Snorkellers, anglers and owners of small boats want to see what lies beneath them without diving. They need a compact underwater camera drone on a tether, with a wireless hand controller that holds their own tablet. It must run ahead and astern, turn on the spot, rise, sink, and look 45° up and down. It works in fresh and salt water and lies in strong sun. It gets dropped, and it gets hauled up by its tether. The controller stays dry, hangs from a neck strap, and also stands on a table with the tablet in place.

The buyer makes moulded consumer goods. It will pay for one set of tools, so a piece that serves in several places is worth having, and it assembles mostly by hand. Dealers must be able to change a failed motor or lamp with the electronics left assembled. The tether, its surface buoy and the charger already exist.

| Need | Target or limit |
|---|---|
| Volume | 20,000 kits a year |
| Factory cost, without tether, buoy and charger | €180 |
| Vehicle | at most 280 x 210 x 105 mm |
| Controller, packed for travel | at most 180 x 125 x 70 mm |
| Mass of both | at most 1,550 g |
| Depth | 15 m, IP68 |
| Speed ahead | at least 0.7 m/s |
| Supply | 11.1 V nominal; 1 hour at a mean 53 W |
| Charger | 12.6 V, 1.8 A, through the tether connection |
| Picture and light | 1080p, at least 400 lm |
| Tether plug | M14 x 1 screw coupling, seven contacts |
| Pull on tether | 100 N, aft or upward |
| Fall | 0.5 m onto the tail |
| Tablet | up to 10.5 inch: 174 mm across, 510 g |
| Push near the tablet's top | 30 N, 110 mm above the centre of its grip |

The designer's answer:

**What has to stay dry**

At 15 m the water presses with about 0.15 MPa. My first question is how much of the vehicle should resist that. If I seal the whole hull, its plan area of roughly 36,000 mm² carries 0.15 x 36,000 = 5.4 kN on broad, nearly flat panels. It also needs a seal round the entire seam and one on every propeller shaft. So the hull floods and only guides water, and one cylinder holds camera, battery and boards.

The battery sizes the cylinder. An hour at 53 W needs 53 Wh. Three lithium cells in series give 11.1 V. Two in parallel at 2.4 Ah would hold 11.1 x 4.8 = 53.3 Wh, with no reserve for age or cold, so I take cells of 3.0 Ah: 11.1 x 6.0 = 66.6 Wh. Half that pack would last 38 minutes. Stacked three wide and two high, the cells reach 31 mm from the cylinder's axis, which leads to a barrel of 74 mm outside with a wall of about 2.8 mm. Its hoop stress is 0.15 x 37 / 2.8 = 2 MPa.

That is so low that polycarbonate will do, and even a long tube would buckle only at 0.32 MPa. Aluminium with the same wall would add some 80 g to the barrel alone, and some 90 cm³ of foam to float it, and it would cost more to make. The housing is moulded, with slides for the bore and the window's seat, so no parting line crosses a seal. The cap is the harder part. A plain disc of its size, 34 mm in radius and 3.6 mm thick, sees about 1.27 x 0.15 x (34/3.6)² = 17 MPa. Nine ports for plugs and one for the depth sensor weaken it, so ribs run through the ports' collars to the spigot. Two radial O-rings seal it, and depth pushes it inward, off its screws.

**Five thrusters, all wet**

The vehicle may be 105 mm high. A 29 mm duct above a 74 mm barrel takes 103 mm before there is any skin, so the vertical thrusters stand beside the housing's narrow neck and behind its cap. Two stand at the front, 76 mm apart, and one stands 151 mm further aft. Two lengthwise thrusters at the tail, 85 mm apart, drive and steer.

I consider four thrusters, with one lift unit at each end. When the drives turn the vehicle on the spot, one runs backward and their reaction torques add, up to 2 x 25 = 50 mN·m in roll. The hull rights itself with at most 1.067 kg x 9.81 x 2.6 mm = 27 mN·m, so it could roll over. The front pair corrects that.

The small righting moment is deliberate. A camera that tilts by itself needs a drive and a larger window. I fix the camera and pitch the whole body instead. Holding 45° takes 27 x 0.71 = 19 mN·m, or 0.13 N over the 151 mm between front and rear. One thruster gives an estimated 2.1 N at rest.

All five motors are one bought outrunner kit, coated to run flooded. At 900 rpm/V it gives 10.6 mN·m per ampere. The propeller settles at about 5,900 rpm and 2.35 A, or 25 mN·m. That is below the 30 peak but above the 20 rated, so full throttle is for short runs. Cruising at 0.7 m/s should need (0.7/0.77)² x 2.35 = 1.9 A, which is the rated current. The 3 mm shaft turns in two flanged plastic bushes lubricated by the water. At 2.1 N on about 19 mm² of flange, the smaller of the two contacts, the pressure is 0.11 MPa, but sand will decide their life. With no gears, shaft seals or encoders, this is where most of the cost aim is served.

**Hull, float and tether**

The shells and nose are ASA for the sun, with 2.2 mm walls. At 20,000 a year moulding is the obvious process, and the tool budget shapes the pieces. One lift duct serves three places. The intake fins, rear ducts and side floats each fit port and starboard when turned over.

The housing displaces about 480 cm³. The wetted parts and rigid closed-cell foam bring the total to about 1,070 cm³ for 1,067 g. The crown and tail floats sit high and a steel trim plate low, under two screws outside the belly. Cells of 2.4 Ah, some 12 g lighter together, would need a second plate. In sea water the vehicle gains 1,070 x 0.025 = 27 g of lift. Two more plates take off 22 g.

The tether socket's flange is trapped between the shells. Gussets 1.2 mm thick lead its pull to two screws, 16.5 mm either side of the centre line. For the fall I take 520 N on the housing: its 0.55 kg or so brings 2.7 J from 0.5 m, stopped over about 5 mm. Four lugs share that load with gussets in both shells, which stand behind the plate that holds the plugs.

**Leads and service**

No cable crosses the pressure wall. Each motor, lamp and socket lead ends in a sealed plug that goes through the cap onto a header on the drive board. Four codings keep the kinds apart, and one keeper plate holds all nine. To change a motor, the dealer opens the shells, unscrews thrusters and housing, lifts them out on their leads, removes the keeper and pulls one plug. The boards stay assembled, but that port is open meanwhile, so it is a job for a dry bench.

The socket is dead until the tether's link is sensed. On the charger, the pack takes all 1.8 A and needs at least 6.0 / 1.8 = 3.3 hours. The supervisor ends the charge after five hours at most, as four would leave only 0.7 hours for the current to taper off. Camera module, window glasses, motors, connectors and seals are bought.

Assembly starts with thrusters, lamps and the housing, which is plugged up and leak-tested on the bench. All this then goes into the upturned upper shell, and the lower shell closes it with twelve screws.

**The hand end**

A fixed tablet cradle would break the controller's size limit, so the holder comes off with two thumb screws. Its sprung jaw takes 113 to 177 mm between the pads. A 174 mm tablet goes in one edge first and passes the second lip with under 1 mm to spare. Two springs grip with about 7 N shut and 19 N open.

The 30 N push makes 30 x 0.11 = 3.3 N·m at the clamp's screw. A rim reaching 22.5 mm above the screw bears with 3,300 / 22.5 = 147 N, of which the push itself is 30 N, so the screw pulls with about 120 N. On the boss alone, 4.8 mm in radius, it would be near 660 N. The arm is glass-filled nylon, ribbed against twisting, with two heel feet that end 16 mm short of the tablet's weight. The case's bottom and the clamp's back, on which the arm bears, are of the same nylon; the rest of the case and clamp is ABS.

**Against the brief**

- Volume: moulding and shared pieces suit it; press and assembly hours are to be worked out.
- Cost: not costed; parts and assembly are still to be priced. Flooded motors, one motor kit, the fixed camera and the moulded housing serve it.
- Vehicle size: met, 247 x 188 x 92 mm against 280 x 210 x 105.
- Controller size: met, 162 x 111 x 63 mm with its keys against 180 x 125 x 70, the holder taken off.
- Mass: to be weighed, with a budget of 1,395 g: 1,100 g for the vehicle and 295 g for the controller with its holder. The controller may come out nearer 350 g, which leaves 100 g to the limit.
- Depth and IP68: to be tested; the barrel's stress is low, the pierced cap's is still to be worked out.
- Speed: to be tested, as are running astern, turning, rising and sinking. I expect 0.77 m/s at full throttle.
- Looking 45° up and down: met on thrust; control is to be tested.
- Run: to be tested. New cells hold 66.6 Wh on paper against the 53 Wh needed, which leaves a reserve of 13.6 Wh. Two drives at full throttle alone take 2 x 2.35 x 11.1 = 52 W.
- Supply and tether plug: met, with 3 x 3.7 = 11.1 V and a seven-contact M14 x 1 socket.
- Charger: to be tested. The software that switches the socket and ends the charge is still to be written.
- Picture and light: 1080p is met by the camera's rating. Light is to be measured: 2 x 250 lm can lose only a fifth to heat, reflector and glass, or the LEDs must be stronger.
- Tether pull: to be tested. I estimate that the seam opens 0.35 mm under the upward pull.
- Fall: to be tested. An elastic stop peaks at twice 520 N, for which lugs and gussets must be worked out.
- Tablet: to be tested. The widest one passes the lip by under 1 mm, which tolerances could use up, so the pads' lips must shrink. It sits 25 mm to the right, because only one jaw moves, so standing on a table with it is to be tested.
- Push: to be tested. I estimate 77 MPa in the arm's foot against about 110, and up to about 40 MPa locally in the pieces that it bears on. ABS would be close to its yield there, too small a margin to keep a tablet from dropping, so the case's bottom and the clamp's back are glass-filled nylon, whose strength is 110 / 40 = 2.75 times the stress. Off the arm's line, the widest tablet adds 30 x 25 = 750 N·mm of twist. Tilting over the clamp's top edge, it pulls on the lower pads with 30 x 76 / 57.5 = 40 N, against a 19 N grip. Both are to be worked out; the jaw may need a lock.
- Changing a motor or lamp: to be tested. The electronics stay assembled, but the status lamp is glued in, and its lead must let the housing lift far enough to free the plugs.
- Neck strap: open. The tablet's weight, above and beyond the one lug, would tip the controller over; the clamp needs a strap point too.
- Sun and salt water: ageing of the controller's ABS and corrosion of steel shafts in aluminium hubs are to be tested.

Two more points stay open. A jaw let go from fully open strikes hard enough to bring sharp corners near the strength of ABS, so its stops need radii or a rubber buffer, not in the model yet. And the motors and drive board rely on water for cooling, so the vehicle must not run under load in air. Someone will still try it on deck, so I give the drives a cut-out in software, which works from the speed, current and stall that the motors' drivers report. From 4,000 rpm upward, water asks for at least (4,000/5,900)² x 2.35 = 1.1 A. A motor that draws under half of that for two seconds is in air, and all drives stop. A full pack's 12.6 V would drive a sound propeller to about 6,400 rpm and (6,400/5,900)² x 2.35 = 2.8 A, so the software holds the motors to 5,900 rpm, or 2.35 A. A motor that stalls, or draws over 2.6 A, for half a second must rest for ten. At its 2.85 A peak it makes 2.85² x 1.8 = 15 W, or 7 J in that time, which warms its 6.5 g stator by about 3 °C. A thermistor on the drive board stops all drives at 80 °C. This software is still to be written, and its limits are to be tested, in air and with a motor blocked.

design.py (build123d, millimetres) builds the pieces and their assembly, and ends with product, the parts list, where each made piece names the folder of its shop programs. Its other words: bodies: what moves as one, the first standing still; joins: how the copies of a body hold; joints: a tree, each at 0 in the pose drawn; holds_by: the pair that keeps a setting, or hand, or load; stops: copies that meet at the end of a range; springs: their two ends; cables: drawn only; order: each copy with the way it comes from, and how far; show: about six seconds of the product at work; beside: lies by the product; carries: the load of its use; yearly: how many are made in a year; spec: the ratings, loads, sizes and flows of such a product; drives: what moves each axis; tools: tool points with their payload; balances: it walks, flies, swims or balances. Part 1 of 4:

FILE: design.py
"""Five-thruster underwater camera drone with its hand controller and tablet holder."""

import math
from functools import cache

from build123d import *


# ---- Hull: x to port, y aft from the nose, z up from the seam between the shells
SEAM_Z = 46
WALL = 2.2
DRAFT = 0.7
SKY = 48
# Crowned faces: (y, height on the centre line, fall at 100 from it)
DECK = [(-5, 18.3, 3), (60, 30.8, 26), (125, 38, 24), (190, 33.6, 27), (255, 21.4, 25)]
GRILLE_FLOOR = [(155, 42.4, 24), (180, 37.4, 24), (205, 32.2, 25), (230, 27.1, 25), (255, 21.9, 25)]
NOSE_FACE = [(-30, -16.4, 37), (-15, -3, 37), (0, 1.4, 37), (15, -3, 37), (30, -16.4, 37)]
# Sides: (x, y) at the seam, then (x, y) at the shoulder
SHOULDER_Z = 20
FLANK = [((39.5, -6), (27, -6)), ((52.5, 18), (41.5, 18)), ((64, 42), (54.5, 42)), ((72.3, 69), (66, 69)), ((75.3, 96), (75.1, 96))]
WAIST = ((94, 134), (86, 134))
QUARTER = [WAIST, ((87, 167), (78.6, 167)), ((78, 200), (68.6, 200)), ((67, 233.4), (55.8, 235))]
TAIL = [QUARTER[-1], ((45, 239.7), (38, 239.3)), ((22, 244.8), (19, 243.1)), ((0, 246.5), (0, 244.5))]
NOSE_SEAM = [(0, 11.8), (21, 13.2), (41.5, 17.4), (56, 7)]
SEAM_GAP, SHOULDER_R, NOSE_R = 0.15, 3, 1.5
SCOOP = [(75.8, 88), (75.7, 99), (73.4, 114), (68.3, 130), (60, 146)]
MOUTH_Y, MOUTH_LIP = 132, [(90.2, -1), (96, -1), (96, 30), (79, 30)]  # the lip's outline is x, z
# Top and belly cover: (y, half width at the edge, half width at the ridge, height on the centre line)
COVER = [(24, 5, 4, 25.3), (47, 14.7, 11.6, 31.9), (70, 24, 18.8, 38.2), (93, 32.5, 25.2, 43), (116, 40.6, 31.2, 45.6), (134, 44, 33, 46),
         (155, 42, 31.3, 44.9), (178, 38.2, 28, 41.3), (201, 33.6, 23.5, 36.2), (224, 28.3, 17.5, 30.2), (248, 22.3, 11, 23.7)]
COVER_TIP, COVER_WALL, COVER_FALL, COVER_SINK = 27.5, 1.8, 31, 1.0
GRILLE_EDGE = [(3.4, 164), (9.5, 178), (16.8, 204), (22.4, 247)]
GRILLE_RIBS = [[(0.6, 174), (9.3, 203), (16.2, 247)], [(0.6, 194), (5.6, 218), (9, 247)]]
FIN = [(158, 42), (158, 44.4), (237, 35.4), (239.3, 34), (244, 21), (188, 30), (187, 35.3), (180, 37)]
FIN_T, RIB_T = 3.4, 1.7
DIAMOND = [(1.6, 52), (4.6, 62), (9, 70), (4.6, 78), (1.6, 87)]
COVER_SCREWS = [(0, 41, 23), (27, 108, 34), (-27, 108, 34), (28, 152, 34), (-28, 152, 34), (0, 234, 19)]  # x, y and the seat's height
COVER_VENT = (4, 172)  # lets air out from under the top cover and water out of the belly
HATCH = [(13, 64), (21.5, 80), (21.5, 175), (12, 183)]  # opening under each cover
# Front grilles and vents, in a frame turned about the thruster
GRILLE_TURN, BAR_PITCH, BAR_W, BAR_H = 22, 8.8, 2.2, 2
VENT_ROWS, VENT, LANE, LANE_DEPTH = (22.3, 29), (5.6, 1.7), (-18, 33), 0.3
TAIL_SLOTS = [[(2.3, 14.2), (8.3, 14.2), (8.3, 18.6), (2.3, 18.6)], [(12, 14.2), (17, 14.2), (20.3, 16.6), (19.6, 18.2), (12, 18.6)]]
OUTLET = [(63.4, 0), (55.7, 15.5), (36.5, 19), (23.3, 10.8), (23, 0)]  # 1 larger than the bore needs to draw its core
INTAKE_FIN = [(61.4, 35.5), (75, 70), (85.6, 102), (93.4, 131.8)]
INTAKE_T, INTAKE_VANE = 2.4, [(89.7, 134.3), (74, 147.5)]
INTAKE_PEGS = [(65.2, 79), (60, 133.5)]
TAIL_SCREW = (16.5, 235)  # one on each side of the tether socket
SHELL_SCREWS = [(44.5, 31), (62, 92), (53, 124), (74, 158), (64, 189), TAIL_SCREW]
SHELL_JOINT_Z = 8
NOSE_PEG, TONGUE_Z = (30, 21), 15.2
SOCKET_Y, SOCKET_D, SOCKET_NECK, SOCKET_GRIP = 245.4, 18, 16.6, 3
SOCKET_THREAD, SOCKET_MOUTH, SOCKET_FLOOR, SOCKET_L = 14, 0.8, -5.5, 9  # M14 x 1 for the tether plug's coupling
TAIL_GUSSET = [(217, 14.8), (224, 14.8), (236, 9.3), (SOCKET_Y - SOCKET_GRIP + 0.15, 9.3), (SOCKET_Y - SOCKET_GRIP + 0.15, 0.2), (250, 0.2), (250, SKY), (217, SKY)]  # y, z

# ---- Thrusters: along their own z from the duct's inlet
FRONT_LIFT, REAR_LIFT, REAR_DRIVE = (38, 54), (0, 205), (42.5, 199)
BORE_R, DUCT_WALL, DUCT_L = 16, 1.4, 29
EAR_R, EAR_T, FRONT_EAR_TURN, REAR_EAR_TURN = 22, 2, 212, 220
DRIVE_EARS = [(64, 207), (21, 226)]
SPIDER_T, BASE_R, BASE_T, MOTOR_PCR, MOTOR_HOLES = 2.4, 9.5, 3, 7.2, (60, 180, 300)
TUBE_R, TUBE_TOP, STACK_Z, STACK_H, STATOR_R = 4.5, 17, 11, 6, 8.2
BELL_R, CAN_R, BELL_Z, ROTOR_Z, ROTOR_T, ROTOR_STEP = 10.1, 9.5, 10.4, 18.8, 3, 1.6
SHAFT_D, SHAFT_PLAY, SHAFT_Z, END_FLOAT, SHIM_T, CLIP_T, CLIP_D = 3, 0.04, -0.4, 0.2, 0.3, 0.6, 2.3
BUSH_D, BUSH_L, BUSH_FLANGE_D, BUSH_FLANGE_T = 4.5, 5, 7.5, 0.75
HUB_R, HUB_Z, DOME_H, HUB_SEAT = 11.7, 11, 7.2, 2.2
BLADES, BLADE_R, BLADE_ARC, BLADE_Z, BLADE_RISE = 5, 15.4, 52, 12.2, 7.5
LEAD_Z, LEAD_SLOTS, SEAT_W = 7.2, (120, 240), 5.2  # a motor's lead leaves between two spokes, in one of two slots that are open to its duct's inlet
LEAD_D, LAMP_LEAD_D, STATUS_LEAD_D, CORE_D = 3, 2.4, 1.6, 0.7  # round leads in polyurethane jackets
BASE_TOP, ROTOR_TOP = SPIDER_T + BASE_T, ROTOR_Z + ROTOR_T

# ---- Camera and lamps, along y
CAMERA_R, GLASS_Y, GLASS_R, GLASS_T = 13.4, 10.4, 15, 2
LAMP_X, LAMP_Y, LAMP_R = 31.5, 12.2, 8
LAMP_L, LAMP_TAIL_R, LAMP_THREAD, LAMP_PITCH, BEZEL_R, BEZEL_L = 14, 4, 18, 0.75, 10, 8
LAMP_GLASS_Z, LAMP_FACE, LAMP_FLOOR, LAMP_BORE_R = 0.6, 2.1, 6.5, 6.25
LED_T, LED_WIRE_X, POT_R, POT_TOP, POT_FLOOR = 1.2, 4, 2.5, 9.5, 14.5
# ---- Dry housing and what it holds, along y
FACE_Y, FLANGE_T, FRONT_PLATE = GLASS_Y + GLASS_T, 6, (39, 36.4, 5)
NECK_R, CONE_Y, BARREL_Y, MOUTH_AT, BARREL_R, BARREL_WALL = 18, 63, 80, 169, 37, 2.8
RETAINER_SCREWS = [(sx * 16, sz * 12.5) for sx in (1, -1) for sz in (1, -1)]
CAP_SCREWS = [(sx * 38, sz * 14) for sx in (1, -1) for sz in (1, -1)]
CAMERA_Y, CAMERA_SCREW_X = 29, 11.3
LUG_X, LUG_YS, LUG_T = 41.5, (88, 157), 3.2
LUG_RIBS = [[(78.8, SKY), (79.2, 9), (86, 2.4), (90, 2.4), (93, 5.5), (93.5, SKY)],
            [(152, SKY), (152.5, 5), (155, 2.4), (159, 2.4), (162.3, 6), (162.5, 18.2), (166, 18.2), (178, 30), (178.2, SKY)]]  # y, z
SPIGOT_R, SPIGOT_L, CAP_T, GROOVE_R, GROOVE_W, GROOVES = 34, 10, 3.6, 32.6, 2.7, (3, 7)
CAP_RIB_T, CAP_RIB_H = 1.8, 4
COMPASS_BOARD, COMPASS_Z = (20, 13.3), 8.7  # over the lens, far from the battery
STACK = [(10, 23.5), (-10, 23.5), (0, -25.5)]  # x, z of the standoffs
# Ports in the cap: x, z and the way that the lead leaves its plug. The tail ones take the rear lift (port) and the tether socket (starboard)
SIDE_PORTS = {"drive": (17.1, 15.4, 35), "tail": (22.9, 2.4, -25), "lift": (20.1, -11.2, -40), "lamp": (10.4, -20.5, -20)}
PORTS = {"status": (0, 3, 65), **{f"port {name}": spot for name, spot in SIDE_PORTS.items()}, **{f"starboard {name}": (-x, z, 180 - out) for name, (x, z, out) in SIDE_PORTS.items()}}
SOCKET_PORT, SENSOR_AT = "starboard tail", (0, -11)
SENSOR_THREAD, SENSOR_NUT, SENSOR_FLANGE, SENSOR_HEAD = 8, (11, 3), (7.7, 2), (9, 6.8)  # M8 x 1, so that its nut passes the lead's JST SH plug
HOSE_D, HOSE_BORE, HOSE_AFT, HOSE_TOP, HOSE_END, STATIC_PORT = 4, 2, 4.4, 5, 38, (33, 42.6)  # the port's boss runs from z to z in the belly cover
# Plugs: the sealing bore; the rows, pitch and height of the header on the drive board; and two keyways, whose spacing tells the kinds apart
PLUGS = {"Lead plug": (9, 2, 2.54, 8.5, (0, 90)), "Lamp plug": (9, 2, 2.54, 8.5, (25, 155)), "Status plug": (9, 2, 2.54, 8.5, (10, 170)), "Socket plug": (10.5, 4, 2, 6, (60, 120))}
PIN_GRIP, KEYWAY_R, KEYWAY_W, COLLAR_WALL = 3.7, 2.6, 1.4, 1.5
PORT_BOSS, PORT_RAMP = 1.4, (0.5, 1.6)  # a lead-in of 17 degrees, whose mouth is wider than the O-ring
PLUG_HEAD, PLUG_OUTLET, PLUG_SEAL_Z, PLUG_TAB = 5.5, 8.5, -3.2, (6, 2.6, 6.5)
KEEPER, KEEPER_T, KEEPER_SEAT = (57, 56), 2, (21, 26)
SIDE_RUNS, COMB_YS, COMB = {"lift": 19, "lamp": 21}, (100, 145), (21, 37.9, -29.6)  # how far from its port a lead turns forward; the combs' x, x and z
BATTERY_PADS, SENSOR_SLOT, SENSOR_PLUG_Z = [(-6.4, -0.7), (-6.4, 3.7)], (6.4, 3.6), -16
RIBBON_Z, RIBBON_Y, CAMERA_PLUGS, COMPASS_PLUG_Y = 23, 26, (5.5, -28.5), -22
CRADLE_Y, CRADLE_R, CRADLE_T, CRADLE_L, PAD_T, PAD_GAP = 80, 33.2, 1.6, 18, 3, 2
PACK_L, PACK_Z, CELL_PITCH, CELL_R = 68, -2.2, 18.6, 9.2
PACK_PLUG, PACK_PLUG_AT, PACK_PLUG_L, PACK_PLUG_PITCH = (10.2, 5.2), (-9.3, 112.6, -23.4), 8, 5  # XT30
STANDOFF_L, BOARD_T, DRIVE_BOARD_R = 5, 1.6, 30
CONTROL_BOARD, CONTROL_Z = (44, 69.4), 19
PACK_Y = CRADLE_Y + CRADLE_T
BULKHEAD_Y = PACK_Y + PACK_L + PAD_GAP + CRADLE_T
DRIVE_BOARD_Y, CONTROL_Y = BULKHEAD_Y + STANDOFF_L, (CRADLE_Y + BULKHEAD_Y) / 2
CAP_BACK = MOUTH_AT + CAP_T
PLUG_SEAT, PORT_DEPTH, STATIC_Y = CAP_BACK + PORT_BOSS, CAP_T + PORT_BOSS, CAP_BACK + HOSE_AFT
KEEPER_Y = PLUG_SEAT + PLUG_HEAD + 0.15
COMPASS_Y = CAMERA_Y - 0.15 - COMPASS_BOARD[1] / 2
STATUS_Y, STATUS_Z, LENS_SINK = 70, 33.6, 1
# ---- Buoyancy and trim: about 1,067 g in 1,070 cm3, the centre of buoyancy 2.6 above the centre of mass, so that the lift thrusters can pitch it
FLOAT = [(38.5, 94), (54, 94), (57.5, 99.5), (70.5, 100), (69.5, 113), (64, 128), (56, 136), (55, 146), (48, 151.5), (38.5, 151.5)]
CROWN_FLOAT, CROWN_FLOOR = [(17, 95), (23, 104), (23, 112.5), (30, 112.5), (30, 147.5), (23, 147.5), (23, 157)], 37.4
TAIL_FLOAT = [(45, 152.5), (50, 152.5), (55, 149.5), (68.5, 149.5), (68.5, 161), (72, 163.5), (78, 163.5), (76.3, 174), (74, 183.5), (58.5, 183.5), (58.5, 194), (67, 194), (65, 203), (60.5, 203), (60.5, 217),
              (23.5, 217), (23.5, 210), (35.5, 210), (35.5, 187), (43, 187), (43, 162.5), (45, 161)]
TAIL_FLOOR, TAIL_RAMP, TAIL_HOOD = -7, (57, 149.5, 20, 173), (186, 12.5)  # the ramp's inner x, its start, its height there and its end; the hood's start and its eaves
TRIM_PLATE, TRIM_CORNER, TRIM_HOLE_X, TRIM_HOLE_D = (38, 42), 3, 16, 2.8
TRIM_Y, TRIM_Z, TRIM_T, TRIM_PLATES = 117, 39.3, 1, 1  # two more for sea water

# ---- Controller: x to the right, y away from the pilot, z up from the floor
CASE, CASE_R, CASE_SEAM, CASE_TOP, CASE_WALL, PILLOW = (162, 109), 25, 29, 39, 2, 15
# Underside: (z, then how far it stands in at the sides, the front and the back)
CASE_BELLY = [(21, 0.5, 0.5, 0.4), (16, 2.6, 5.5, 0.8), (10, 7, 17, 1.6), (4.5, 13, 30, 3), (0, 21, 43, 6)]
STICK, PIVOT_Z, DOME_R, STICK_BEZEL_R, STICK_TILT = (40, -4), 30, 15.3, 17.3, 20
DOME_SKIRT = 3.5  # the dome's edge over the pivot: it stays under the bezel with the stick in a corner
KNOB_Z, KNOB_NECK, KNOB_HEAD, KNOB_TOP = 44.8, 7.5, (11.5, 53.5), 63
KNOB_RING, KNOB_RECESS = (50.2, 0.5, 0.3), (8.5, 0.5)  # the groove's z, width and depth; the recess in the top
BUTTON, BUTTON_R, LUG_AT, SLIDER_AT, SLIDER_TRAVEL = (55, 30), 4.3, (0, 31), (0, -2), 3
LIGHTS, LIGHT_PIPE_D, DISH = [(x, 31) for x in (-40, 32, 35, 38, 41)], 1.5, (2.4, 0.6)  # the dish round sticks and buttons: width and depth
KEY_X, KEY_SIZE, KEY_FINGER, WHEEL, WHEEL_R, WHEEL_NOTCH = 43, (25, 6.6), (9, 43.5), (43, 46.5), 9.5, 17.4
PCB_Z, SWITCH_H, CLICK, KEY_PLAY = 22, 9.5, 0.25, 0.4
KEY_SWITCH, KEY_SWITCH_Y, KEY_PLUNGER = (4.5, 3.3, 2.6), 47.8, 0.8
USB_MOUTH = -53
CELL, CELL_Y, CELL_PLUG = (41.5, 30, 4), -20, (27, -14)
BOARD_POSTS = [(7, -38), (26, 10)]  # above and below the board
CASE_SCREWS = [(66, 27), (58, -20)]
ARM_SEAT, ARM_TOE, ARM_SCREW_Y, ARM_W, ARM_FOOT_T, ARM_WEB = 13, 14, 41, 19, 9, 3
CASE_NUT_Z, CLAMP_BOSS, CLAMP_MOUNT_X, CLAMP_PEG = 16, 8, 7, -11
ARM_LEAN, ARM_HEAD, ARM_KNEE_R = 19, (147, 125), 24
ARM_PADDLE, ARM_RIB_T, ARM_RIBS = (16, -36, -24, 26), 1.8, (-101, 13, 5)  # the head's half width, where it flares, and its end; the zigzag's start, pitch and legs
HEEL, HEEL_T = [(8, 66), (43, 97), (44, 112), (33, 112), (8, 88)], (4.5, 1.6)  # a foot on each side, under the tablet's weight; its thickness at root and tip
THUMB_SCREW = (10, 8, 6, 16, 3.5)  # DIN 464 M4: length, collar across and high, head across and high
CLAMP, CLAMP_H, CLAMP_T, JAW_T, JAW_H, JAW_X, JAW_TRAVEL = (-63, 47), 68, 8.6, 6.5, 14, 59, 64
CLAMP_WINDOW = (-30, 0, 28, 14)
CLAMP_SEAT = (27, 45)  # a rim on the back that bears on the arm's head
# Ribs on the back, from the boss and along the rim: y, direction, where each starts, how far it keeps its height, and its end; the slanted ones run to the screws
CLAMP_RIBS = [(0, 0, 3, 14, 37)] + [(side * y, side * turn, *run) for side in (1, -1)
                                    for y, turn, *run in ((0, 40, 3, 24, 40), (0, 90, 3, 23, 31), (0, 154, 3, 40, 62), (21.6, 0, 10, 16, 36), (21.6, 180, 10, 16, 34))]
CLAMP_SCREWS = [(x, y) for x in (42.4, -54.2) for y in (CLAMP_H / 2 - 4.4, 4.4 - CLAMP_H / 2)]
TONGUE_HALF, TONGUE_NECK = CLAMP_H / 2 - 2.1, CLAMP_H / 2 - 7.4
JAW_PAD, JAW_PAD_L = [(0, -5.5), (1.5, -5.5), (1.5, -0.5), (3.5, 4), (2.6, 5), (0, 5)], 14  # its section rises to a lip
SPRING_Y, SPRING_D, SPRING_WIRE, SPRING_COILS, SPRING_X, SPRING_L, SPRING_FREE, SPRING_SEAT = 15, 6, 0.5, 42, -49, 92.5, 132, 2
SPRING_SLOT_END = SPRING_X + SPRING_L + SPRING_SEAT + 1  # clear of the springs' seats when the jaw is shut
CONTROLLER_AT, CONTROLLER_TURN = (214, 20), 53

# ---- Fasteners
PILOT_22, CLEAR_22, PILOT_29, CLEAR_29 = 0.85, 1.2, 1.12, 1.6  # radii for thread-forming screws
HARD_PILOT_22 = 0.94  # in polycarbonate and glass-filled nylon
M4_NUT = (7, 4, 3.2)
SIDES = (1, -1)


# ---------------------------------------------------------------- shapes that many pieces share
def lean(height, draft=DRAFT):
    return abs(height) * math.tan(math.radians(draft))


def along_y(y, x=0, z=0):
    """A plane across the hull whose normal points aft; its own y points down."""
    return Plane((x, y, z), x_dir=(1, 0, 0), z_dir=(0, 1, 0))


def post(x, y, r, z0, z1, draft=DRAFT, at=Plane.XY):
    """A boss or core pin of radius r at z0, which widens toward z1 by its draft."""
    plane = Plane(at.from_local_coords((x, y, z0)), x_dir=at.x_dir, z_dir=at.z_dir * math.copysign(1, z1 - z0))
    grow = math.copysign(lean(z1 - z0, draft), draft)
    return Solid.make_cone(r, r + grow, abs(z1 - z0), plane) if draft else Solid.make_cylinder(r, abs(z1 - z0), plane)


def chain(runs, z=0):
    """A closed wire through runs of points: two make a line, more a spline. Lines join the runs."""
    runs = [[Vector(*p, z) for p in run] for run in runs]
    edges = []
    for run, after in zip(runs, runs[1:] + runs[:1]):
        if len(run) > 1:
            edges.append(Edge.make_line(*run) if len(run) == 2 else Edge.make_spline(run, parameters=list(range(len(run)))))
        if (run[-1] - after[0]).length > 1e-6:
            edges.append(Edge.make_line(run[-1], after[0]))
    return Wire(edges)


def grown(runs, by):
    """The same outline, further out by so much."""
    ring = list(dict.fromkeys(p for run in runs for p in run))
    way = math.copysign(1, sum(a[0] * b[1] - a[1] * b[0] for a, b in zip(ring, ring[1:] + ring[:1])))
    moved = {}
    for a, p, b in zip(ring[-1:] + ring, ring, ring[1:] + ring[:1]):
        u, v = (Vector(p) - Vector(a)).normalized(), (Vector(b) - Vector(p)).normalized()
        step = (u + v) * (way * by / (1 + u.dot(v)))
        moved[p] = (p[0] + step.Y, p[1] - step.X)
    return [[moved[p] for p in run] for run in runs]


def prism(outline, z0, z1, draft=DRAFT, grow=0.0, at=Plane.XY):
    """An outline (corners, or runs of points) at z0, which widens toward z1 by its draft."""
    runs = [p if isinstance(p, list) else [p] for p in outline]
    if not draft:
        return Solid.extrude(at * Face(chain(grown(runs, grow), z0)), at.z_dir * (z1 - z0))
    top = grow + math.copysign(lean(z1 - z0, draft), draft)
    return Solid.make_loft([at * chain(grown(runs, grow), z0), at * chain(grown(runs, top), z1)], ruled=True)


def rect(x0, x1, y0, y1):
    return [(x0, y0), (x1, y0), (x1, y1), (x0, y1)]


def brick(x0, x1, y0, y1, z0, z1):
    return Solid.make_box(abs(x1 - x0), abs(y1 - y0), abs(z1 - z0), Plane((min(x0, x1), min(y0, y1), min(z0, z1))))


def pad(w, h, r, z0, z1, draft=DRAFT, x=0, y=0, at=Plane.XY):
    """A rounded rectangle at z0, which widens toward z1 by its draft."""
    wires = []
    for z, g in ((z0, 0), (z1, math.copysign(lean(z1 - z0, draft), draft))):
        wire = Wire.make_rect(w + 2 * g, h + 2 * g)
        wires.append(at * (Pos(x, y, z) * wire.fillet_2d(r + g, wire.vertices())))
    return Solid.make_loft(wires, ruled=True) if draft else Solid.extrude(Face(wires[0]), at.z_dir * (z1 - z0))


def turned(profile, at=Plane.XY):
    """A profile of (r, z), corners or runs of points, revolved about z."""
    return at * Solid.revolve(Plane.XZ * Face(chain([p if isinstance(p, list) else [p] for p in profile])), 360, Axis.Z)


def flipped(points):
    """The same points on the other side of x = 0, in the opposite order."""
    return [(-x, y) for x, y in points[::-1]]


def strip(line, width):
    """The outline of a rib that runs aft along a line of points."""
    return [[(x + width / 2, y) for x, y in line], [(x - width / 2, y) for x, y in line[::-1]]]


def both(*solids):
    """Port solids and their starboard mirror images."""
    return [*solids, *(s.mirror(Plane.YZ) for s in solids)]


def polar(r, angle, x=0, y=0):
    return x + r * math.cos(math.radians(angle)), y + r * math.sin(math.radians(angle))


def crown_z(rows, x, y):
    """The height of a crowned face over a point."""
    weights = [math.prod((y - b[0]) / (a[0] - b[0]) for b in rows if b is not a) for a in rows]
    return sum(w * (top - fall * (x / 100) ** 2) for w, (_, top, fall) in zip(weights, rows))


def arch(y, half, top, fall):
    """A parabola across x."""
    drop = fall * (half / 100) ** 2
    return Edge.make_bezier((half, y, top - drop), (0, y, top + drop), (-half, y, top - drop))


def vault(rows, lift=0.0, half=100, floor=-70):
    """All that lies under a crowned face."""
    wires = []
    for y, top, fall in rows:
        edge = arch(y, half, top + lift, fall)
        wires.append(Wire([edge, *Wire.make_polygon([edge @ 1, (-half, y, floor), (half, y, floor), edge @ 0], close=False).edges()]))
    return Solid.make_loft(wires)


# ---------------------------------------------------------------- the hull's skin
@cache
def deck(lift=0.0):
    return vault(DECK, lift)


@cache
def sides(wall=0.0):
    """The hull's plan from the seam upward, with its leaning flanks and tail."""
    def level(z):
        def spot(row, dx, dy):
            return tuple(a + (b - a) * z / SHOULDER_Z - d for a, b, d in zip(*row, (dx, dy)))
        flank = [spot(row, 1.12 * wall, 0) for row in FLANK]
        quarter = [spot(row, 1.12 * wall, 0.7 * wall * (row == TAIL[0])) for row in QUARTER]
        tail = [quarter[-1], *(spot(row, 0, 1.02 * wall) for row in TAIL[1:])]
        return chain([flank, quarter, tail + flipped(tail)[1:], flipped(quarter), flipped(flank)], z)
    return Solid.make_loft([level(0), level(SKY - 5)], ruled=True)


@cache
def half_hull(wall=0.0):
    hull = (sides(wall) & deck(-wall)).solid()
    shoulders = [e for e in hull.edges() if (e @ 0).Z > 5 and (e @ 1).Z > 5 and abs((e @ 0.5).X) > 25]
    return hull if wall else hull.fillet(SHOULDER_R, shoulders)


def nose_zone(gap):
    """All that lies ahead of the seam between nose and shells."""
    *bow, corner = NOSE_SEAM
    return prism([flipped(bow)[:-1] + bow, corner, (corner[0], -20), (-corner[0], -20), (-corner[0], corner[1])], -SKY, SKY, 0, gap)


def cover_plan(grow=0.0, z0=10):
    edge = [(6.4, COVER_TIP + 0.8)] + [(half, y) for y, half, *_ in COVER[1:]]
    return prism([edge, flipped(edge), [flipped(edge)[-1], (0, COVER_TIP), edge[0]]], z0, SKY + 2, 0, grow)


def grille_frame(side=1):
    return Plane((side * FRONT_LIFT[0], FRONT_LIFT[1], 0)).rotated((0, 0, -side * GRILLE_TURN))


def intake_outline():
    return [INTAKE_FIN, (89, MOUTH_Y - 0.2), (83, 148), (61, 148), (57, 137), (57, 131), (66, 124), (70.5, 100), (68.5, 86), (61.5, 82), (61.5, 75), (65.5, 68), (59, 37)]


def outlet_outline(inset=0.0):
    """The tail outlet of the port thruster, in a plane across the hull."""
    ring = OUTLET + [(x, -z) for x, z in OUTLET[-2:0:-1]]
    return [run[0] for run in grown([[p] for p in ring], -inset)]


def lift_axes():
    """Place and ear direction of the three vertical thrusters."""
    return [(*FRONT_LIFT, FRONT_EAR_TURN), (-FRONT_LIFT[0], FRONT_LIFT[1], 180 - FRONT_EAR_TURN), (*REAR_LIFT, REAR_EAR_TURN)]


def mirrored(spots):
    return [(side * x, y) for x, y in spots for side in SIDES]


def socket_room():
    return turned([(0, 230), (SOCKET_NECK / 2 + 0.1, 230), (SOCKET_NECK / 2 + 0.1, SOCKET_Y), (SOCKET_D / 2 + 0.15, SOCKET_Y), (SOCKET_D / 2 + 0.15, 252), (0, 252)], along_y(0))


def seam_notches():
    """What the two shells leave free between them: the intake fins, the tail outlets and the socket."""
    return [*both(prism(intake_outline(), -1, INTAKE_T / 2 + 0.05, 0, 0.12), prism(outlet_outline(-0.12), 226, 250, 0, at=along_y(0))), socket_room()]


def tail_slot_tools(through):
    """Four slots in the tail face: they drain the lower shell and are blind in the upper one."""
    tools = []
    for slot in TAIL_SLOTS:
        x = sum(p[0] for p in slot) / len(slot)
        face_y = TAIL[-1][1][1] + 0.4 - x * x / 260
        plane = Plane((0, face_y - (WALL + 1.2 if through else 0.6), 0), x_dir=(1, 0, 0), z_dir=(0, 1, 0))
        with BuildSketch() as shape:
            Polygon(*[(u, -v) for u, v in slot], align=None)
            fillet(shape.vertices(), 0.9)
        tools.append(Solid.extrude(plane * shape.face(), Vector(0, 12, 0)))
    return both(*tools)


def web(profile, x, t):
    """A rib that stands fore and aft under the deck; its profile is (y, z), and it is t thick at its lowest edge."""
    return prism(profile, x - t, x + t, 0, at=Plane.YZ) & prism(rect(x - t / 2, x + t / 2, 0, 255), min(z for _, z in profile), SKY, 0.55)


def keeper_gusset():
    """Stands in a notch of the plugs' keeper and behind it, and so stops the housing in a fall on the tail."""
    (x, z), back = KEEPER_SEAT, KEEPER_Y + KEEPER_T + 0.15
    return web([(KEEPER_Y, SKY), (KEEPER_Y, z), (back, z), (back, z - 2.8), (back + 0.7, z - 3.5), (back + 3, z - 3.5), (back + 12, z + 5), (back + 12, SKY)], x, 1.3)


def shell_blank(fittings, holes, through_slots):
    """What the upper and the lower shell have in common, with the fittings and holes of one of them."""
    collar_z = DUCT_L / 2 + 0.1
    with BuildPart() as room:
        add(sides(WALL))
        add(both(prism([(74.6, 95), (110, 95), (110, MOUTH_Y), (70, MOUTH_Y), (74.6, 104)], 0, SKY - 5, 0)))
        # Intake: the scoop's wall, and the lip of its mouth
        add(both(prism([SCOOP, [(x - 1.8, y - 0.4) for x, y in SCOOP[::-1]]], -1, SKY, 0.6)), mode=Mode.SUBTRACT)
        add(both(prism(MOUTH_LIP, -MOUTH_Y - 1.9, -MOUTH_Y + 0.3, 0, at=Plane.XZ)), mode=Mode.SUBTRACT)
        # Duct collars, lamp saddles, pegs for the nose, and gussets that take the tether's pull from the socket's flange to the tail screws
        add([post(x, y, BORE_R + 1.7, collar_z, SKY) for x, y, _ in lift_axes()], mode=Mode.SUBTRACT)
        saddle = prism(rect(LAMP_X - 7, LAMP_X + 7, LAMP_Y + LAMP_L + 0.3, LAMP_Y + LAMP_L + 1.4), 0.2, SKY, 0.55)
        add(both(saddle - post(LAMP_X, 0, LAMP_TAIL_R + 0.1, 20, 35, 0, along_y(0))), mode=Mode.SUBTRACT)
        gusset = prism(TAIL_GUSSET, 5, 15, 0, at=Plane.YZ) & prism(rect(9.5, 10.7, 210, 255), 0, SKY, 0.55)
        tie = prism(rect(10.1, TAIL_SCREW[0], TAIL_SCREW[1] - 0.6, TAIL_SCREW[1] + 0.6), SHELL_JOINT_Z + 3, SKY, 0.55)
        add(both(post(*NOSE_PEG, 1.4, TONGUE_Z - 2, SKY), gusset, tie), mode=Mode.SUBTRACT)
        add(both(keeper_gusset()), mode=Mode.SUBTRACT)
        # Stiffening ribs on the quarters
        for y, x in ((146, 84), (174, 77), (197, 71), (217, 66)):
            add(both(prism(rect(x, 100, y - 0.5, y + 0.5), 1.5, SKY, 0.55)), mode=Mode.SUBTRACT)
        add([post(x, y, 4, z - 1.8, SKY) for x, y, z in COVER_SCREWS] + fittings, mode=Mode.SUBTRACT)
        add(deck(-WALL), mode=Mode.INTERSECT)
    with BuildPart() as bores:
        add([post(x, y, BORE_R + 0.2, collar_z - 1, SKY, -DRAFT) for x, y, _ in lift_axes()])
        bars = [prism(rect(k * BAR_PITCH - BAR_W / 2, k * BAR_PITCH + BAR_W / 2, -20, 20), 15, SKY, 0, at=grille_frame(s)) for k in (-1, 0, 1) for s in SIDES]
        add(Compound(bars) - deck(-BAR_H), mode=Mode.SUBTRACT)
    with BuildPart() as shell:
        add(half_hull())
        add(room.part, mode=Mode.SUBTRACT)
        add(nose_zone(SEAM_GAP), mode=Mode.SUBTRACT)
        add(cover_plan(SEAM_GAP) - deck(-COVER_SINK), mode=Mode.SUBTRACT)
        add(prism(HATCH + flipped(HATCH), 22, SKY, 0), mode=Mode.SUBTRACT)
        add(bores.part, mode=Mode.SUBTRACT)
        # Four shallow lanes between the bars, with two rows of vents behind each grille; the outermost pair is blind
        half = (BAR_PITCH - BAR_W) / 2 - 0.05
        lanes = [prism(rect(k * BAR_PITCH - half, k * BAR_PITCH + half, *LANE), 15, SKY, 0, at=grille_frame(side)) for k in (-1.5, -0.5, 0.5, 1.5) for side in SIDES]
        add(Compound(lanes) - deck(-LANE_DEPTH), mode=Mode.SUBTRACT)
        vents = {k: [pad(*VENT, 0.4, 2, SKY, 0, side * k * BAR_PITCH, v, grille_frame(side)) for v in VENT_ROWS for side in SIDES] for k in (-1.5, -0.5, 0.5, 1.5)}
        add(Compound(vents.pop(1.5)) - deck(-0.9), mode=Mode.SUBTRACT)
        add([vent for column in vents.values() for vent in column], mode=Mode.SUBTRACT)
        add(seam_notches() + tail_slot_tools(through_slots), mode=Mode.SUBTRACT)
        add([cover_cup(x, y, z) for x, y, z in COVER_SCREWS] + holes, mode=Mode.SUBTRACT)
    return shell.part


def cover_cup(x, y, z):
    """The seat of one of the cover's bosses, with its screw hole."""
    return turned([(0, z - 3), (CLEAR_22, z - 3), (CLEAR_22, z), (2.6, z), (2.6 + lean(SKY - z), SKY), (0, SKY)], Plane((x, y, 0)))


def carrier_bosses():
    """Where thrusters and housing are screwed to the upper shell: x, y, the boss's end, and the depth of its hole."""
    lifts = [(*polar(EAR_R, turn + half, x, y), DUCT_L / 2, 6) for x, y, turn in lift_axes() for half in (0, 180)]
    return lifts + [(x, y, EAR_T / 2, 6) for x, y in mirrored(DRIVE_EARS)] + [(x, y, LUG_T / 2, 8) for x, y in mirrored([(LUG_X, y) for y in LUG_YS])]


@cache
def make_upper_shell():
    # Bosses for the shell screws, thrusters and housing
    fittings = [post(x, y, 2.8, SHELL_JOINT_Z, SKY, 0.55) for x, y in mirrored(SHELL_SCREWS)]
    fittings += [post(x, y, 2.2, z, SKY, 0.55) for x, y, z, _ in carrier_bosses()]
    fittings += both(*(prism(rect(24, LUG_X, y - 0.5, y + 0.5), 6, SKY, 0.55) - post(0, 0, BARREL_R + 0.3, y - 3, y + 3, 0, along_y(0)) for y in LUG_YS))
    fittings += both(*(web(rib, LUG_X, 1.1) for rib in LUG_RIBS))
    fittings += [prism(rect(BORE_R + 1, EAR_R, -0.5, 0.5), DUCT_L / 2 + 0.5, SKY, 0.55, at=Plane((x, y, 0)).rotated((0, 0, turn + half))) for x, y, turn in lift_axes() for half in (0, 180)]
    fittings += both(*(post(x, y, 1.5, 0, SKY, 0.55) for x, y in INTAKE_PEGS))
    holes = [post(x, y, PILOT_29 + 0.03, SHELL_JOINT_Z, min(crown_z(DECK, x, y) - WALL, SHELL_JOINT_Z + 14), -0.55) for x, y in mirrored(SHELL_SCREWS)]
    holes += [post(x, y, PILOT_22 + 0.03, z, z + depth, -0.55) for x, y, z, depth in carrier_bosses()]
    with BuildPart() as shell:
        add(shell_blank(fittings, holes, through_slots=False))
        add(both(*(post(x, y, 1.1, -INTAKE_T / 2, 2) for x, y in INTAKE_PEGS)))
    return shell.part


def screw_well(x, y):
    """The room for a shell screw's head and its driver."""
    seat = 2 - SHELL_JOINT_Z
    return post(x, y, 3, seat, SKY, 0.55)


@cache
def make_lower_shell():
    """Built belly up."""
    wells = mirrored(SHELL_SCREWS)
    fittings = [post(x, y, 4.3, -1, SKY, 0.55) for x, y in wells]
    with BuildPart() as shell:
        add(shell_blank(fittings, [], through_slots=True))
        add([post(x, y, 4.3 + lean(1, 0.55), 0, -SHELL_JOINT_Z - 1.5, -0.55) for x, y in wells])
        add([screw_well(x, y) for x, y in wells], mode=Mode.SUBTRACT)
        add([post(x, y, CLEAR_29, -SHELL_JOINT_Z, 0, 0) for x, y in wells], mode=Mode.SUBTRACT)
        add([post(x, y, 2.95, -SHELL_JOINT_Z, -SHELL_JOINT_Z - 2, 8) for x, y in wells], mode=Mode.SUBTRACT)
    return shell.part


@cache
def cover_skin(wall=0.0):
    """A crowned top between two hollow bevels that run out into the deck."""
    wires = []
    for y, half, ridge, top in COVER:
        ridge_z, edge_z = top - COVER_FALL * (ridge / 100) ** 2, crown_z(DECK, half, y) + 0.25
        rise, inward = ridge_z - edge_z, 0.45 * wall
        foot = Vector(half + 1.2 - inward, y, edge_z - 0.5 * rise / (half - ridge) - wall)
        edge = arch(y, ridge - inward, top - wall, COVER_FALL)
        bevel = Edge.make_bezier(foot, (0.55 * ridge + 0.45 * half - inward, y, edge_z + 0.28 * rise - wall), edge @ 0)
        under = Wire.make_polygon([(-foot.X, y, foot.Z), (-foot.X, y, 12), (foot.X, y, 12), foot], close=False)
        wires.append(Wire([edge, bevel.mirror(Plane.YZ), *under.edges(), bevel]))
    return Solid.make_loft(wires)


def grille_plan(grow, draft):
    return prism([GRILLE_EDGE, flipped(GRILLE_EDGE)], 15, SKY, draft, grow)


def diamond(grow, z0=20, z1=SKY):
    front, back = DIAMOND[:3], DIAMOND[2:]
    return prism([front, back, flipped(back), flipped(front)], z0, z1, 0, grow)


@cache
def cover_blank():
    """Shell, rear grille, fin and screw bosses of either cover."""
    with BuildPart() as room:
        add(cover_skin(COVER_WALL))
        add(cover_plan(-2.2, 8), mode=Mode.INTERSECT)
        add(grille_plan(1.5, DRAFT) - vault(GRILLE_FLOOR, -1.5), mode=Mode.SUBTRACT)
        add(brick(-50, 50, 212, 260, 0, SKY), mode=Mode.SUBTRACT)
    with BuildPart() as grooves:
        add(grille_plan(-0.3, DRAFT))
        add(vault(GRILLE_FLOOR) - post(*REAR_LIFT, BORE_R, 10, SKY, 0), mode=Mode.SUBTRACT)
        add(both(*(prism(strip(rib, RIB_T + 0.4), 14, SKY + 1, -DRAFT) for rib in GRILLE_RIBS)), mode=Mode.SUBTRACT)
    with BuildPart() as fin:
        add(prism(FIN, -3, 3, 0, at=Plane.YZ))
        add(prism(rect(-FIN_T / 2, FIN_T / 2, 150, 250), 22, SKY, -1.4), mode=Mode.INTERSECT)
    with BuildPart() as cover:
        add(cover_skin())
        add(cover_plan(), mode=Mode.INTERSECT)
        add(prism([[(x, y) for _, (x, y) in TAIL[1:]] + flipped([(x, y) for _, (x, y) in TAIL[1:]])[1:], (-38, 260), (38, 260)], 0, SKY, 0, 0.3), mode=Mode.SUBTRACT)
        add(room.part, mode=Mode.SUBTRACT)
        add(grooves.part, mode=Mode.SUBTRACT)
        add(fin.part)
        add(deck(0.1 - COVER_SINK), mode=Mode.SUBTRACT)
        # Bosses
        add(Compound([post(x, y, 2.3, z, SKY) for x, y, z in COVER_SCREWS]) & cover_skin(1.3))
        add([post(x, y, PILOT_22, z, z + 5.4, 0) for x, y, z in COVER_SCREWS], mode=Mode.SUBTRACT)
        add(both(post(*COVER_VENT, 1, 30, SKY, 0)), mode=Mode.SUBTRACT)
    return cover.part


def make_top_cover():
    with BuildPart() as cover:
        add(cover_blank())
        add(diamond(0.1), mode=Mode.SUBTRACT)
    return cover.part


def trim_well(grow=0.0):
    return pad(TRIM_PLATE[0] + 0.6 + 2 * grow, TRIM_PLATE[1] + 0.6 + 2 * grow, TRIM_CORNER + 0.3 + grow, TRIM_Z - grow, SKY, 1, y=TRIM_Y)


def trim_screws():
    return mirrored([(TRIM_HOLE_X, TRIM_Y)])


def hose_socket():
    """Takes the end of the depth sensor's hose as the hull is closed."""
    r, mouth, floor = HOSE_D / 2 - 0.1, STATIC_PORT[0], HOSE_END + 0.6
    return turned([(0, mouth), (r + 0.8, mouth), (r, mouth + 1.8), (r - 0.04, floor), (0, floor)], Plane((0, STATIC_Y, 0)))


def make_belly_cover():
    """Built belly up. The trim plates lie in a well that is open outward, and the depth sensor's port opens on the fin's crest, in still water."""
    mouth, crest = STATIC_PORT
    with BuildPart() as cover:
        add(cover_blank())
        add(trim_well(COVER_WALL) & cover_skin(0.5))
        add([post(x, y, 3.2, TRIM_Z - 4.2, TRIM_Z) for x, y in trim_screws()])
        add([trim_well(), *(post(x, y, 1.75, TRIM_Z - 5, TRIM_Z, 0) for x, y in trim_screws())], mode=Mode.SUBTRACT)  # for heat-set M2.5 inserts
        add(turned([(0, mouth), (3.4, mouth), (3.5, HOSE_END - 0.5), (3.4, HOSE_END + 1), (2.2, crest), (0, crest)], Plane((0, STATIC_Y, 0))))
        add([hose_socket(), post(0, STATIC_Y, 0.8, HOSE_END, SKY)], mode=Mode.SUBTRACT)
        add([post(x, y, 3.15, 20, SKY) for x, y in mirrored([TAIL_SCREW])], mode=Mode.SUBTRACT)  # way for the tail screws and their driver
    return cover.part


def make_status_lens():
    with BuildPart() as lens:
        add(diamond(0) & cover_skin(LENS_SINK))
        add(diamond(1.2) & cover_skin(COVER_WALL + 0.06))  # flange
        add(diamond(-1.2) & cover_skin(LENS_SINK + 1.4), mode=Mode.SUBTRACT)
        add(cover_skin(COVER_WALL + 1.1), mode=Mode.SUBTRACT)
        add(post(0, STATUS_Y, 2.5, STATUS_Z, SKY) & cover_skin(LENS_SINK + 0.9))  # light pipe
    return lens.part


def nose_face(back=0.0):
    """All that lies behind the nose's bowed face."""
    return Rot(90, 0, 0) * vault(NOSE_FACE, -back, 60, -60)


def nose_recesses(grow=0.0):
    """The funnels round the camera and the lamps."""
    seat = GLASS_Y - 1.5
    camera = turned([(0, -6), [(21 + grow, -3 + grow), (16.8 + grow, 1.2 + 0.7 * grow), (14.8 + grow, 5 + 0.3 * grow), (CAMERA_R + grow, seat)], (0, seat)], along_y(0))
    wires = []
    for y, x, w, h, r in ((-2.5, 31, 23.6, 25.6, 10.5), (5.5, 31.2, 19.6, 20.6, 9), (LAMP_Y - 0.8, LAMP_X, 16.3, 16.3, 8.1)):
        wire = Wire.make_rect(w + 2 * grow, h + 2 * grow)
        wires.append(along_y(y, x) * wire.fillet_2d(r + grow, wire.vertices()))
    return [camera, *both(Solid.make_loft(wires))]


@cache
def nose_blank(wall=0.0):
    half = half_hull(wall) & brick(-70, 70, -10, 30, 0, SKY)
    blank = ((half + half.mirror(Plane.XY)) & nose_face(wall)).solid()
    return blank if wall else blank.fillet(NOSE_R, blank.faces().sort_by(Axis.Y)[0].edges())


@cache
def make_nose():
    with BuildPart() as room:
        add(nose_blank(WALL))
        add(nose_recesses(1.7), mode=Mode.SUBTRACT)
    with BuildPart() as nose:
        add(nose_blank())
        add(nose_recesses(), mode=Mode.SUBTRACT)
        front = max(nose.faces(), key=lambda face: len(face.inner_wires()))
        fillet([edge for rim in front.inner_wires() for edge in rim.edges()], NOSE_R)
        add(nose_zone(0), mode=Mode.INTERSECT)
        add(room.part, mode=Mode.SUBTRACT)
        # Sockets for the lamps and tongues for the shells' pegs
        add(both(turned([(LAMP_R, LAMP_Y - 0.8), (LAMP_R + 1.7, LAMP_Y - 0.8), (LAMP_R + 1.65, LAMP_Y + 0.4), (LAMP_R, LAMP_Y + 0.4)], along_y(0, LAMP_X))))
        tongues = [prism(rect(NOSE_PEG[0] - 4.5, NOSE_PEG[0] + 4.5, z - 0.7, z + 0.7), NOSE_PEG[1] + 3.6, 0, at=along_y(0)) for z in (TONGUE_Z, -TONGUE_Z)]
        add(Compound(both(*tongues)) & nose_face(WALL / 2))
        add([post(0, 0, CAMERA_R - 0.05, 0, 20, 0, along_y(0)), *both(post(LAMP_X, 0, LAMP_R + 0.05, 5, 20, 0, along_y(0)))], mode=Mode.SUBTRACT)
        add(nose_peg_pins(), mode=Mode.SUBTRACT)
    return nose.part


def nose_peg_pins():
    return [post(side * NOSE_PEG[0], NOSE_PEG[1], 1.55, way * (TONGUE_Z - 2), way * 60, 0) for side in SIDES for way in SIDES]


def make_intake_fin():
    """Ribbed on both faces, so that one piece serves either side. The vane behind the mouth turns the water inboard."""
    with BuildPart() as vane:
        add(prism(strip(INTAKE_VANE, 1.9), 25, 0))
        add(half_hull(WALL + 0.3), mode=Mode.INTERSECT)
    with BuildPart() as fin:
        add(prism(intake_outline(), -INTAKE_T / 2, INTAKE_T / 2, 0))
        add([vane.part, vane.part.mirror(Plane.XY)])
        lines = [[(77.2 + 1.25 * k, 83 + 4.4 * k), (76.6 + 2.05 * k, 112 + 2.6 * k), (66 + 3.2 * k, 143)] for k in range(6)]
        for way in SIDES:
            add([prism(strip(line, 1.1), 0, way * (INTAKE_T / 2 + 0.8), 0) for line in lines])
        add([post(x, y, 1.25, -2, 2, 0) for x, y in INTAKE_PEGS], mode=Mode.SUBTRACT)
    return fin.part


# ---------------------------------------------------------------- thrusters
def ring(r0, r1, z0, z1, at=Plane.XY):
    return turned([(r0, z0), (r1, z0), (r1, z1), (r0, z1)], at)


def hexagon(across, x=0, y=0):
    return [polar(across / math.sqrt(3), 60 * k, x, y) for k in range(6)]


def motor_holes(r, z0, z1, draft=0, at=Plane.XY):
    return [post(*polar(MOTOR_PCR, angle), r, z0, z1, draft, at) for angle in MOTOR_HOLES]


def bore_r(z):
    return BORE_R + lean(z, 0.55)


def spider():
    """Three spokes, each with a seat whose rim centres the motor's base. The lead's plug passes between them."""
    spokes = [Plane.XY.rotated((0, 0, angle)) for angle in MOTOR_HOLES]
    with BuildPart() as seats:
        add([prism(rect(3, BASE_R + 2, -SEAT_W / 2, SEAT_W / 2), 0, 3.6, -1, at=spoke) for spoke in spokes])
        add(turned([(4.3, 0), (BASE_R + 1.4, 0), (BASE_R + 1.3, 3.6), (BASE_R + 0.35, 3.6), (BASE_R + 0.06, 3.2), (BASE_R + 0.06, SPIDER_T), (4.3, SPIDER_T)]), mode=Mode.INTERSECT)
        add([prism(rect(BASE_R + 0.6, BORE_R + 0.6, -1.1, 1.1), 0, 3.6, -3, at=spoke) for spoke in spokes])
        add(motor_holes(1.1, -1, 5), mode=Mode.SUBTRACT)
    return seats.part

def ear(root, x, y, z0, z1):
    """A flat lug from a point in the wall to a screw."""
    with BuildPart() as lug:
        with BuildSketch(Plane.XY.offset(z0)):
            with Locations(Location(((root[0] + x) / 2, (root[1] + y) / 2), math.degrees(math.atan2(y - root[1], x - root[0])))):
                SlotCenterToCenter(math.dist(root, (x, y)), 6)
            with Locations((x, y)):
                Circle(CLEAR_22, mode=Mode.SUBTRACT)
        extrude(amount=z1 - z0)
    return lug.part


def lead_slots(at=Plane.XY):
    """Open at the inlet edge, so that a lead is laid in with its plug on; each ends round its lead."""
    r, flare, walls = LEAD_D / 2 + 0.05, lean(LEAD_Z + 1, 1), []
    outline = [[(r + flare, -1), (r, LEAD_Z)], [polar(r, 45 * k, 0, LEAD_Z) for k in range(5)], [(-r, LEAD_Z), (-r - flare, -1)]]
    for angle in LEAD_SLOTS:
        walls.append(prism(outline, BORE_R - 1, BORE_R + 3, 0, at=Plane(at.location * Rot(0, 0, angle) * Plane.YZ.location)))
    return walls


def make_lift_duct():
    with BuildPart() as duct:
        add(post(0, 0, BORE_R + DUCT_WALL, 0, DUCT_L, 0.55))
        add([ear((side * BORE_R, 0), side * EAR_R, 0, DUCT_L - EAR_T, DUCT_L) for side in SIDES])
        add([post(0, 0, BORE_R, 0, DUCT_L, 0.55), *lead_slots()], mode=Mode.SUBTRACT)
        add(spider())
    return duct.part


def funnel(r, y0, inset, y1):
    """From the round duct to the outlet's outline."""
    corners = outlet_outline(inset)
    angles = [math.degrees(math.atan2(z, x - REAR_DRIVE[0])) % 360 for x, z in corners]
    arcs = [Edge.make_circle(r, along_y(y0, REAR_DRIVE[0]), a, b) for a, b in zip(angles, angles[1:] + [360])]
    return Solid.make_loft([Wire(arcs), along_y(y1) * chain([[p] for p in corners])], ruled=True)


def drive_duct_passage(grow=0.0):
    """The water's way through a rear duct."""
    throat, mouth = 25, 233.5
    with BuildPart() as passage:
        add(post(REAR_DRIVE[0], 0, BORE_R + grow, 0, throat, 0.55, along_y(REAR_DRIVE[1])))
        add(funnel(bore_r(throat) + grow, REAR_DRIVE[1] + throat, 1 - grow, mouth))
        add(prism(outlet_outline(1 - grow), mouth, 250, 0.55, at=along_y(0)))
    return passage.part


def make_drive_duct():
    """The port one, in the hull's frame; turned over, it is the starboard one."""
    x, y = REAR_DRIVE
    outer_r, flare_y, collar_y = BORE_R + DUCT_WALL + 0.2, 221, 230
    with BuildPart() as duct:
        add(post(x, 0, outer_r, y, flare_y, 0, along_y(0)))
        add(funnel(outer_r, flare_y, 0, collar_y))
        add(prism(outlet_outline(), collar_y, 250, 0, at=along_y(0)))
        add(sides() + sides().mirror(Plane.XY), mode=Mode.INTERSECT)
        add([ear((x + math.copysign(BORE_R, ex - x), ey), ex, ey, -EAR_T / 2, EAR_T / 2) for ex, ey in DRIVE_EARS])
        add([drive_duct_passage(), *lead_slots(along_y(y, x))], mode=Mode.SUBTRACT)
        add(along_y(y, x) * spider())
    return duct.part


def blade_sections(hand):
    """Angle and height of five stations along a blade, with its thickness there."""
    return [(hand * BLADE_ARC * (f - 0.5), BLADE_Z + BLADE_RISE * f, t) for f, t in ((0, 0.9), (0.25, 1.4), (0.5, 1.6), (0.75, 1.4), (1, 0.9))]


def radial(angle, r0, r1, z0, z1):
    return Wire.make_polygon([(*polar(r, angle), z) for r, z in ((r0, z0), (r1, z0), (r1, z1), (r0, z1))])


def dome(r, height, z0, skirt):
    """A skirt of radius r at z0 under an elliptical dome."""
    crown = [(skirt * math.cos(a), ROTOR_TOP + height * math.sin(a)) for a in (k * math.pi / 12 for k in range(6))]
    return turned([(0, z0), (r, z0), crown + [(1, ROTOR_TOP + height)], (0, ROTOR_TOP + height)])


def under_blades(hand):
    """All that lies under the blades' middles, and under the line that runs back down from each to the next."""
    pitch, stations = 360 / BLADES, [(a, z) for a, z, _ in blade_sections(hand)]
    (first, low), (last, high) = stations[0], stations[-1]
    stations = [(first - hand, low), *stations[1:-1], (last + hand, high), (first + hand * (pitch - 1), low)]
    wave = Solid.make_loft([radial(a, HUB_R - 0.85, BLADE_R + 3, 0, z) for a, z in stations], ruled=True)
    return [wave.rotate(Axis.Z, k * pitch) for k in range(BLADES)]


def propeller(hand):
    blade = Solid.make_loft([radial(a, HUB_R - 0.7, BLADE_R, z - t / 2, z + t / 2) for a, z, t in blade_sections(hand)])
    with BuildPart() as room:
        add(dome(BELL_R + 0.2, DOME_H - 1.4, HUB_Z - 1, BELL_R + 0.08))
        add(motor_holes(3.3, ROTOR_TOP, 30, DRAFT), mode=Mode.SUBTRACT)
    with BuildPart() as screw:
        add(dome(HUB_R, DOME_H, HUB_Z, HUB_R - 0.12))
        # The hub draws upward over the blades and downward under them
        add([wave - post(0, 0, HUB_R - 0.3, HUB_Z - 1, ROTOR_TOP, 0.6) for wave in under_blades(hand)], mode=Mode.SUBTRACT)
        add([blade.rotate(Axis.Z, k * 360 / BLADES) for k in range(BLADES)])
        add(room.part, mode=Mode.SUBTRACT)
        add(motor_holes(2.2, ROTOR_TOP + HUB_SEAT, 30, 1) + motor_holes(1.1, ROTOR_TOP - 1, 30), mode=Mode.SUBTRACT)
    return screw.part


def make_right_propeller():
    return propeller(1)


def make_left_propeller():
    return propeller(-1)


# Turned pieces are given by their outside and their bore: (r, z) with z rising
def lathe_part(outside, bore=()):
    return turned(outside + (bore[::-1] if bore else [(0, outside[-1][1]), (0, outside[0][1])]))


SEAT_R, JOURNAL_R = BUSH_D / 2, (SHAFT_D - SHAFT_PLAY) / 2
THRUST_Z, SHIM_Z = TUBE_TOP + BUSH_FLANGE_T + END_FLOAT / 2, SPIDER_T - BUSH_FLANGE_T - END_FLOAT / 2 - SHIM_T
CLIP_Z = SHIM_Z - CLIP_T - 0.05
MOTOR_BASE = ([(BASE_R - 0.3, SPIDER_T), (BASE_R, SPIDER_T + 0.3), (BASE_R, BASE_TOP), (5.1, BASE_TOP), (5.1, STACK_Z), (TUBE_R - 0.02, STACK_Z), (TUBE_R - 0.02, TUBE_TOP - 0.3), (TUBE_R - 0.3, TUBE_TOP)],
              [(SEAT_R + 0.3, SPIDER_T), (SEAT_R, SPIDER_T + 0.3), (SEAT_R, TUBE_TOP - 0.3), (SEAT_R + 0.3, TUBE_TOP)])
ROTOR_HUB = ([(3.2, THRUST_Z), (3.2, ROTOR_Z), (CAN_R - 0.3, ROTOR_Z), (CAN_R - 0.02, ROTOR_Z + 0.3), (CAN_R - 0.02, ROTOR_Z + ROTOR_STEP), (BELL_R, ROTOR_Z + ROTOR_STEP), (BELL_R, ROTOR_TOP - 0.3), (BELL_R - 0.3, ROTOR_TOP)],
             [(SHAFT_D / 2, THRUST_Z), (SHAFT_D / 2, ROTOR_TOP)])
MOTOR_SHAFT = [(JOURNAL_R - 0.3, SHAFT_Z), (JOURNAL_R, SHAFT_Z + 0.3), (JOURNAL_R, THRUST_Z), (SHAFT_D / 2 + 0.01, THRUST_Z + 0.2), (SHAFT_D / 2 + 0.01, ROTOR_TOP - 0.3), (SHAFT_D / 2 - 0.2, ROTOR_TOP)]


def make_motor_base():
    """One reamed bore for both bushes, and a seat for the stator."""
    with BuildPart() as base:
        add(lathe_part(*MOTOR_BASE))
        add(motor_holes(1, 0, BASE_TOP + 1), mode=Mode.SUBTRACT)  # M2
    return base.part


def make_rotor_hub():
    with BuildPart() as hub:
        add(lathe_part(*ROTOR_HUB))
        add(motor_holes(1, ROTOR_Z - 1, ROTOR_TOP + 1), mode=Mode.SUBTRACT)  # M2
    return hub.part


def make_motor_shaft():
    """Ground for the bushes, and knurled where the hub is pressed on."""
    with BuildPart() as shaft:
        add(lathe_part(MOTOR_SHAFT))
        add(ring(CLIP_D / 2, 2, CLIP_Z, CLIP_Z + CLIP_T + 0.05), mode=Mode.SUBTRACT)  # groove for DIN 6799 2.3
    return shaft.part


def make_bush():
    """Plastic, lubricated by the water; as sold it is a little over its size. Its own z starts under the flange."""
    r, tip = BUSH_D / 2 + 0.015, BUSH_FLANGE_T - BUSH_L
    with BuildPart() as bush:
        add(lathe_part([(r - 0.3, tip), (r, tip + 0.5), (r, 0), (BUSH_FLANGE_D / 2, 0), (BUSH_FLANGE_D / 2, BUSH_FLANGE_T)], [(SHAFT_D / 2, tip), (SHAFT_D / 2, BUSH_FLANGE_T - 0.2), (SHAFT_D / 2 + 0.2, BUSH_FLANGE_T)]))
    return bush.part


def make_stator():
    """Its lead is potted into the outlet under the winding, on its own x."""
    with BuildPart() as stator:
        add([brick(5.3, BASE_R, -2.2, 2.2, BASE_TOP + 0.05, LEAD_Z + 1.8), brick(5.5, 7.3, -1.4, 1.4, LEAD_Z, STACK_Z)])
        add(ring(TUBE_R, 5.6, STACK_Z, STACK_Z + STACK_H))
        with PolarLocations(6.4, 9):
            with Locations((0, 0, STACK_Z + STACK_H / 2)):
                Box(2.1, 3.2, STACK_H + 2.4)
        with BuildSketch(Plane.XY.offset(STACK_Z)):
            Circle(STATOR_R)
            Circle(7.3, mode=Mode.SUBTRACT)
            with PolarLocations(7.8, 9, 20):
                Rectangle(2, 1, mode=Mode.SUBTRACT)
        extrude(amount=STACK_H)
    return stator.part


def make_rotor():
    with BuildPart() as rotor:
        with BuildSketch(Plane.XY.offset(STACK_Z)):
            Circle(CAN_R + 0.1)
            Circle(STATOR_R + 0.25, mode=Mode.SUBTRACT)
            with PolarLocations(9, 12):
                Rectangle(2, 0.8, mode=Mode.SUBTRACT)
        extrude(amount=STACK_H)
        add(ring(CAN_R, BELL_R, BELL_Z, ROTOR_Z + ROTOR_STEP))
    return rotor.part


def make_ring(r0, r1, height, side=Align.MIN):
    """Shims, inserts, glasses, springs and the hose."""
    with BuildPart() as piece:
        Cylinder(r1, height, align=(Align.CENTER, Align.CENTER, side))
        if r0:
            Cylinder(r0, 3 * height, mode=Mode.SUBTRACT)
    return piece.part


def make_e_clip():
    with BuildPart() as clip:
        with BuildSketch():
            Circle(3)
            Circle(CLIP_D / 2, mode=Mode.SUBTRACT)
            Polygon((0, -0.97), (0.7, -0.97), (3, -1.9), (3, 1.9), (0.7, 0.97), (0, 0.97), align=None, mode=Mode.SUBTRACT)
        extrude(amount=CLIP_T)
    return clip.part
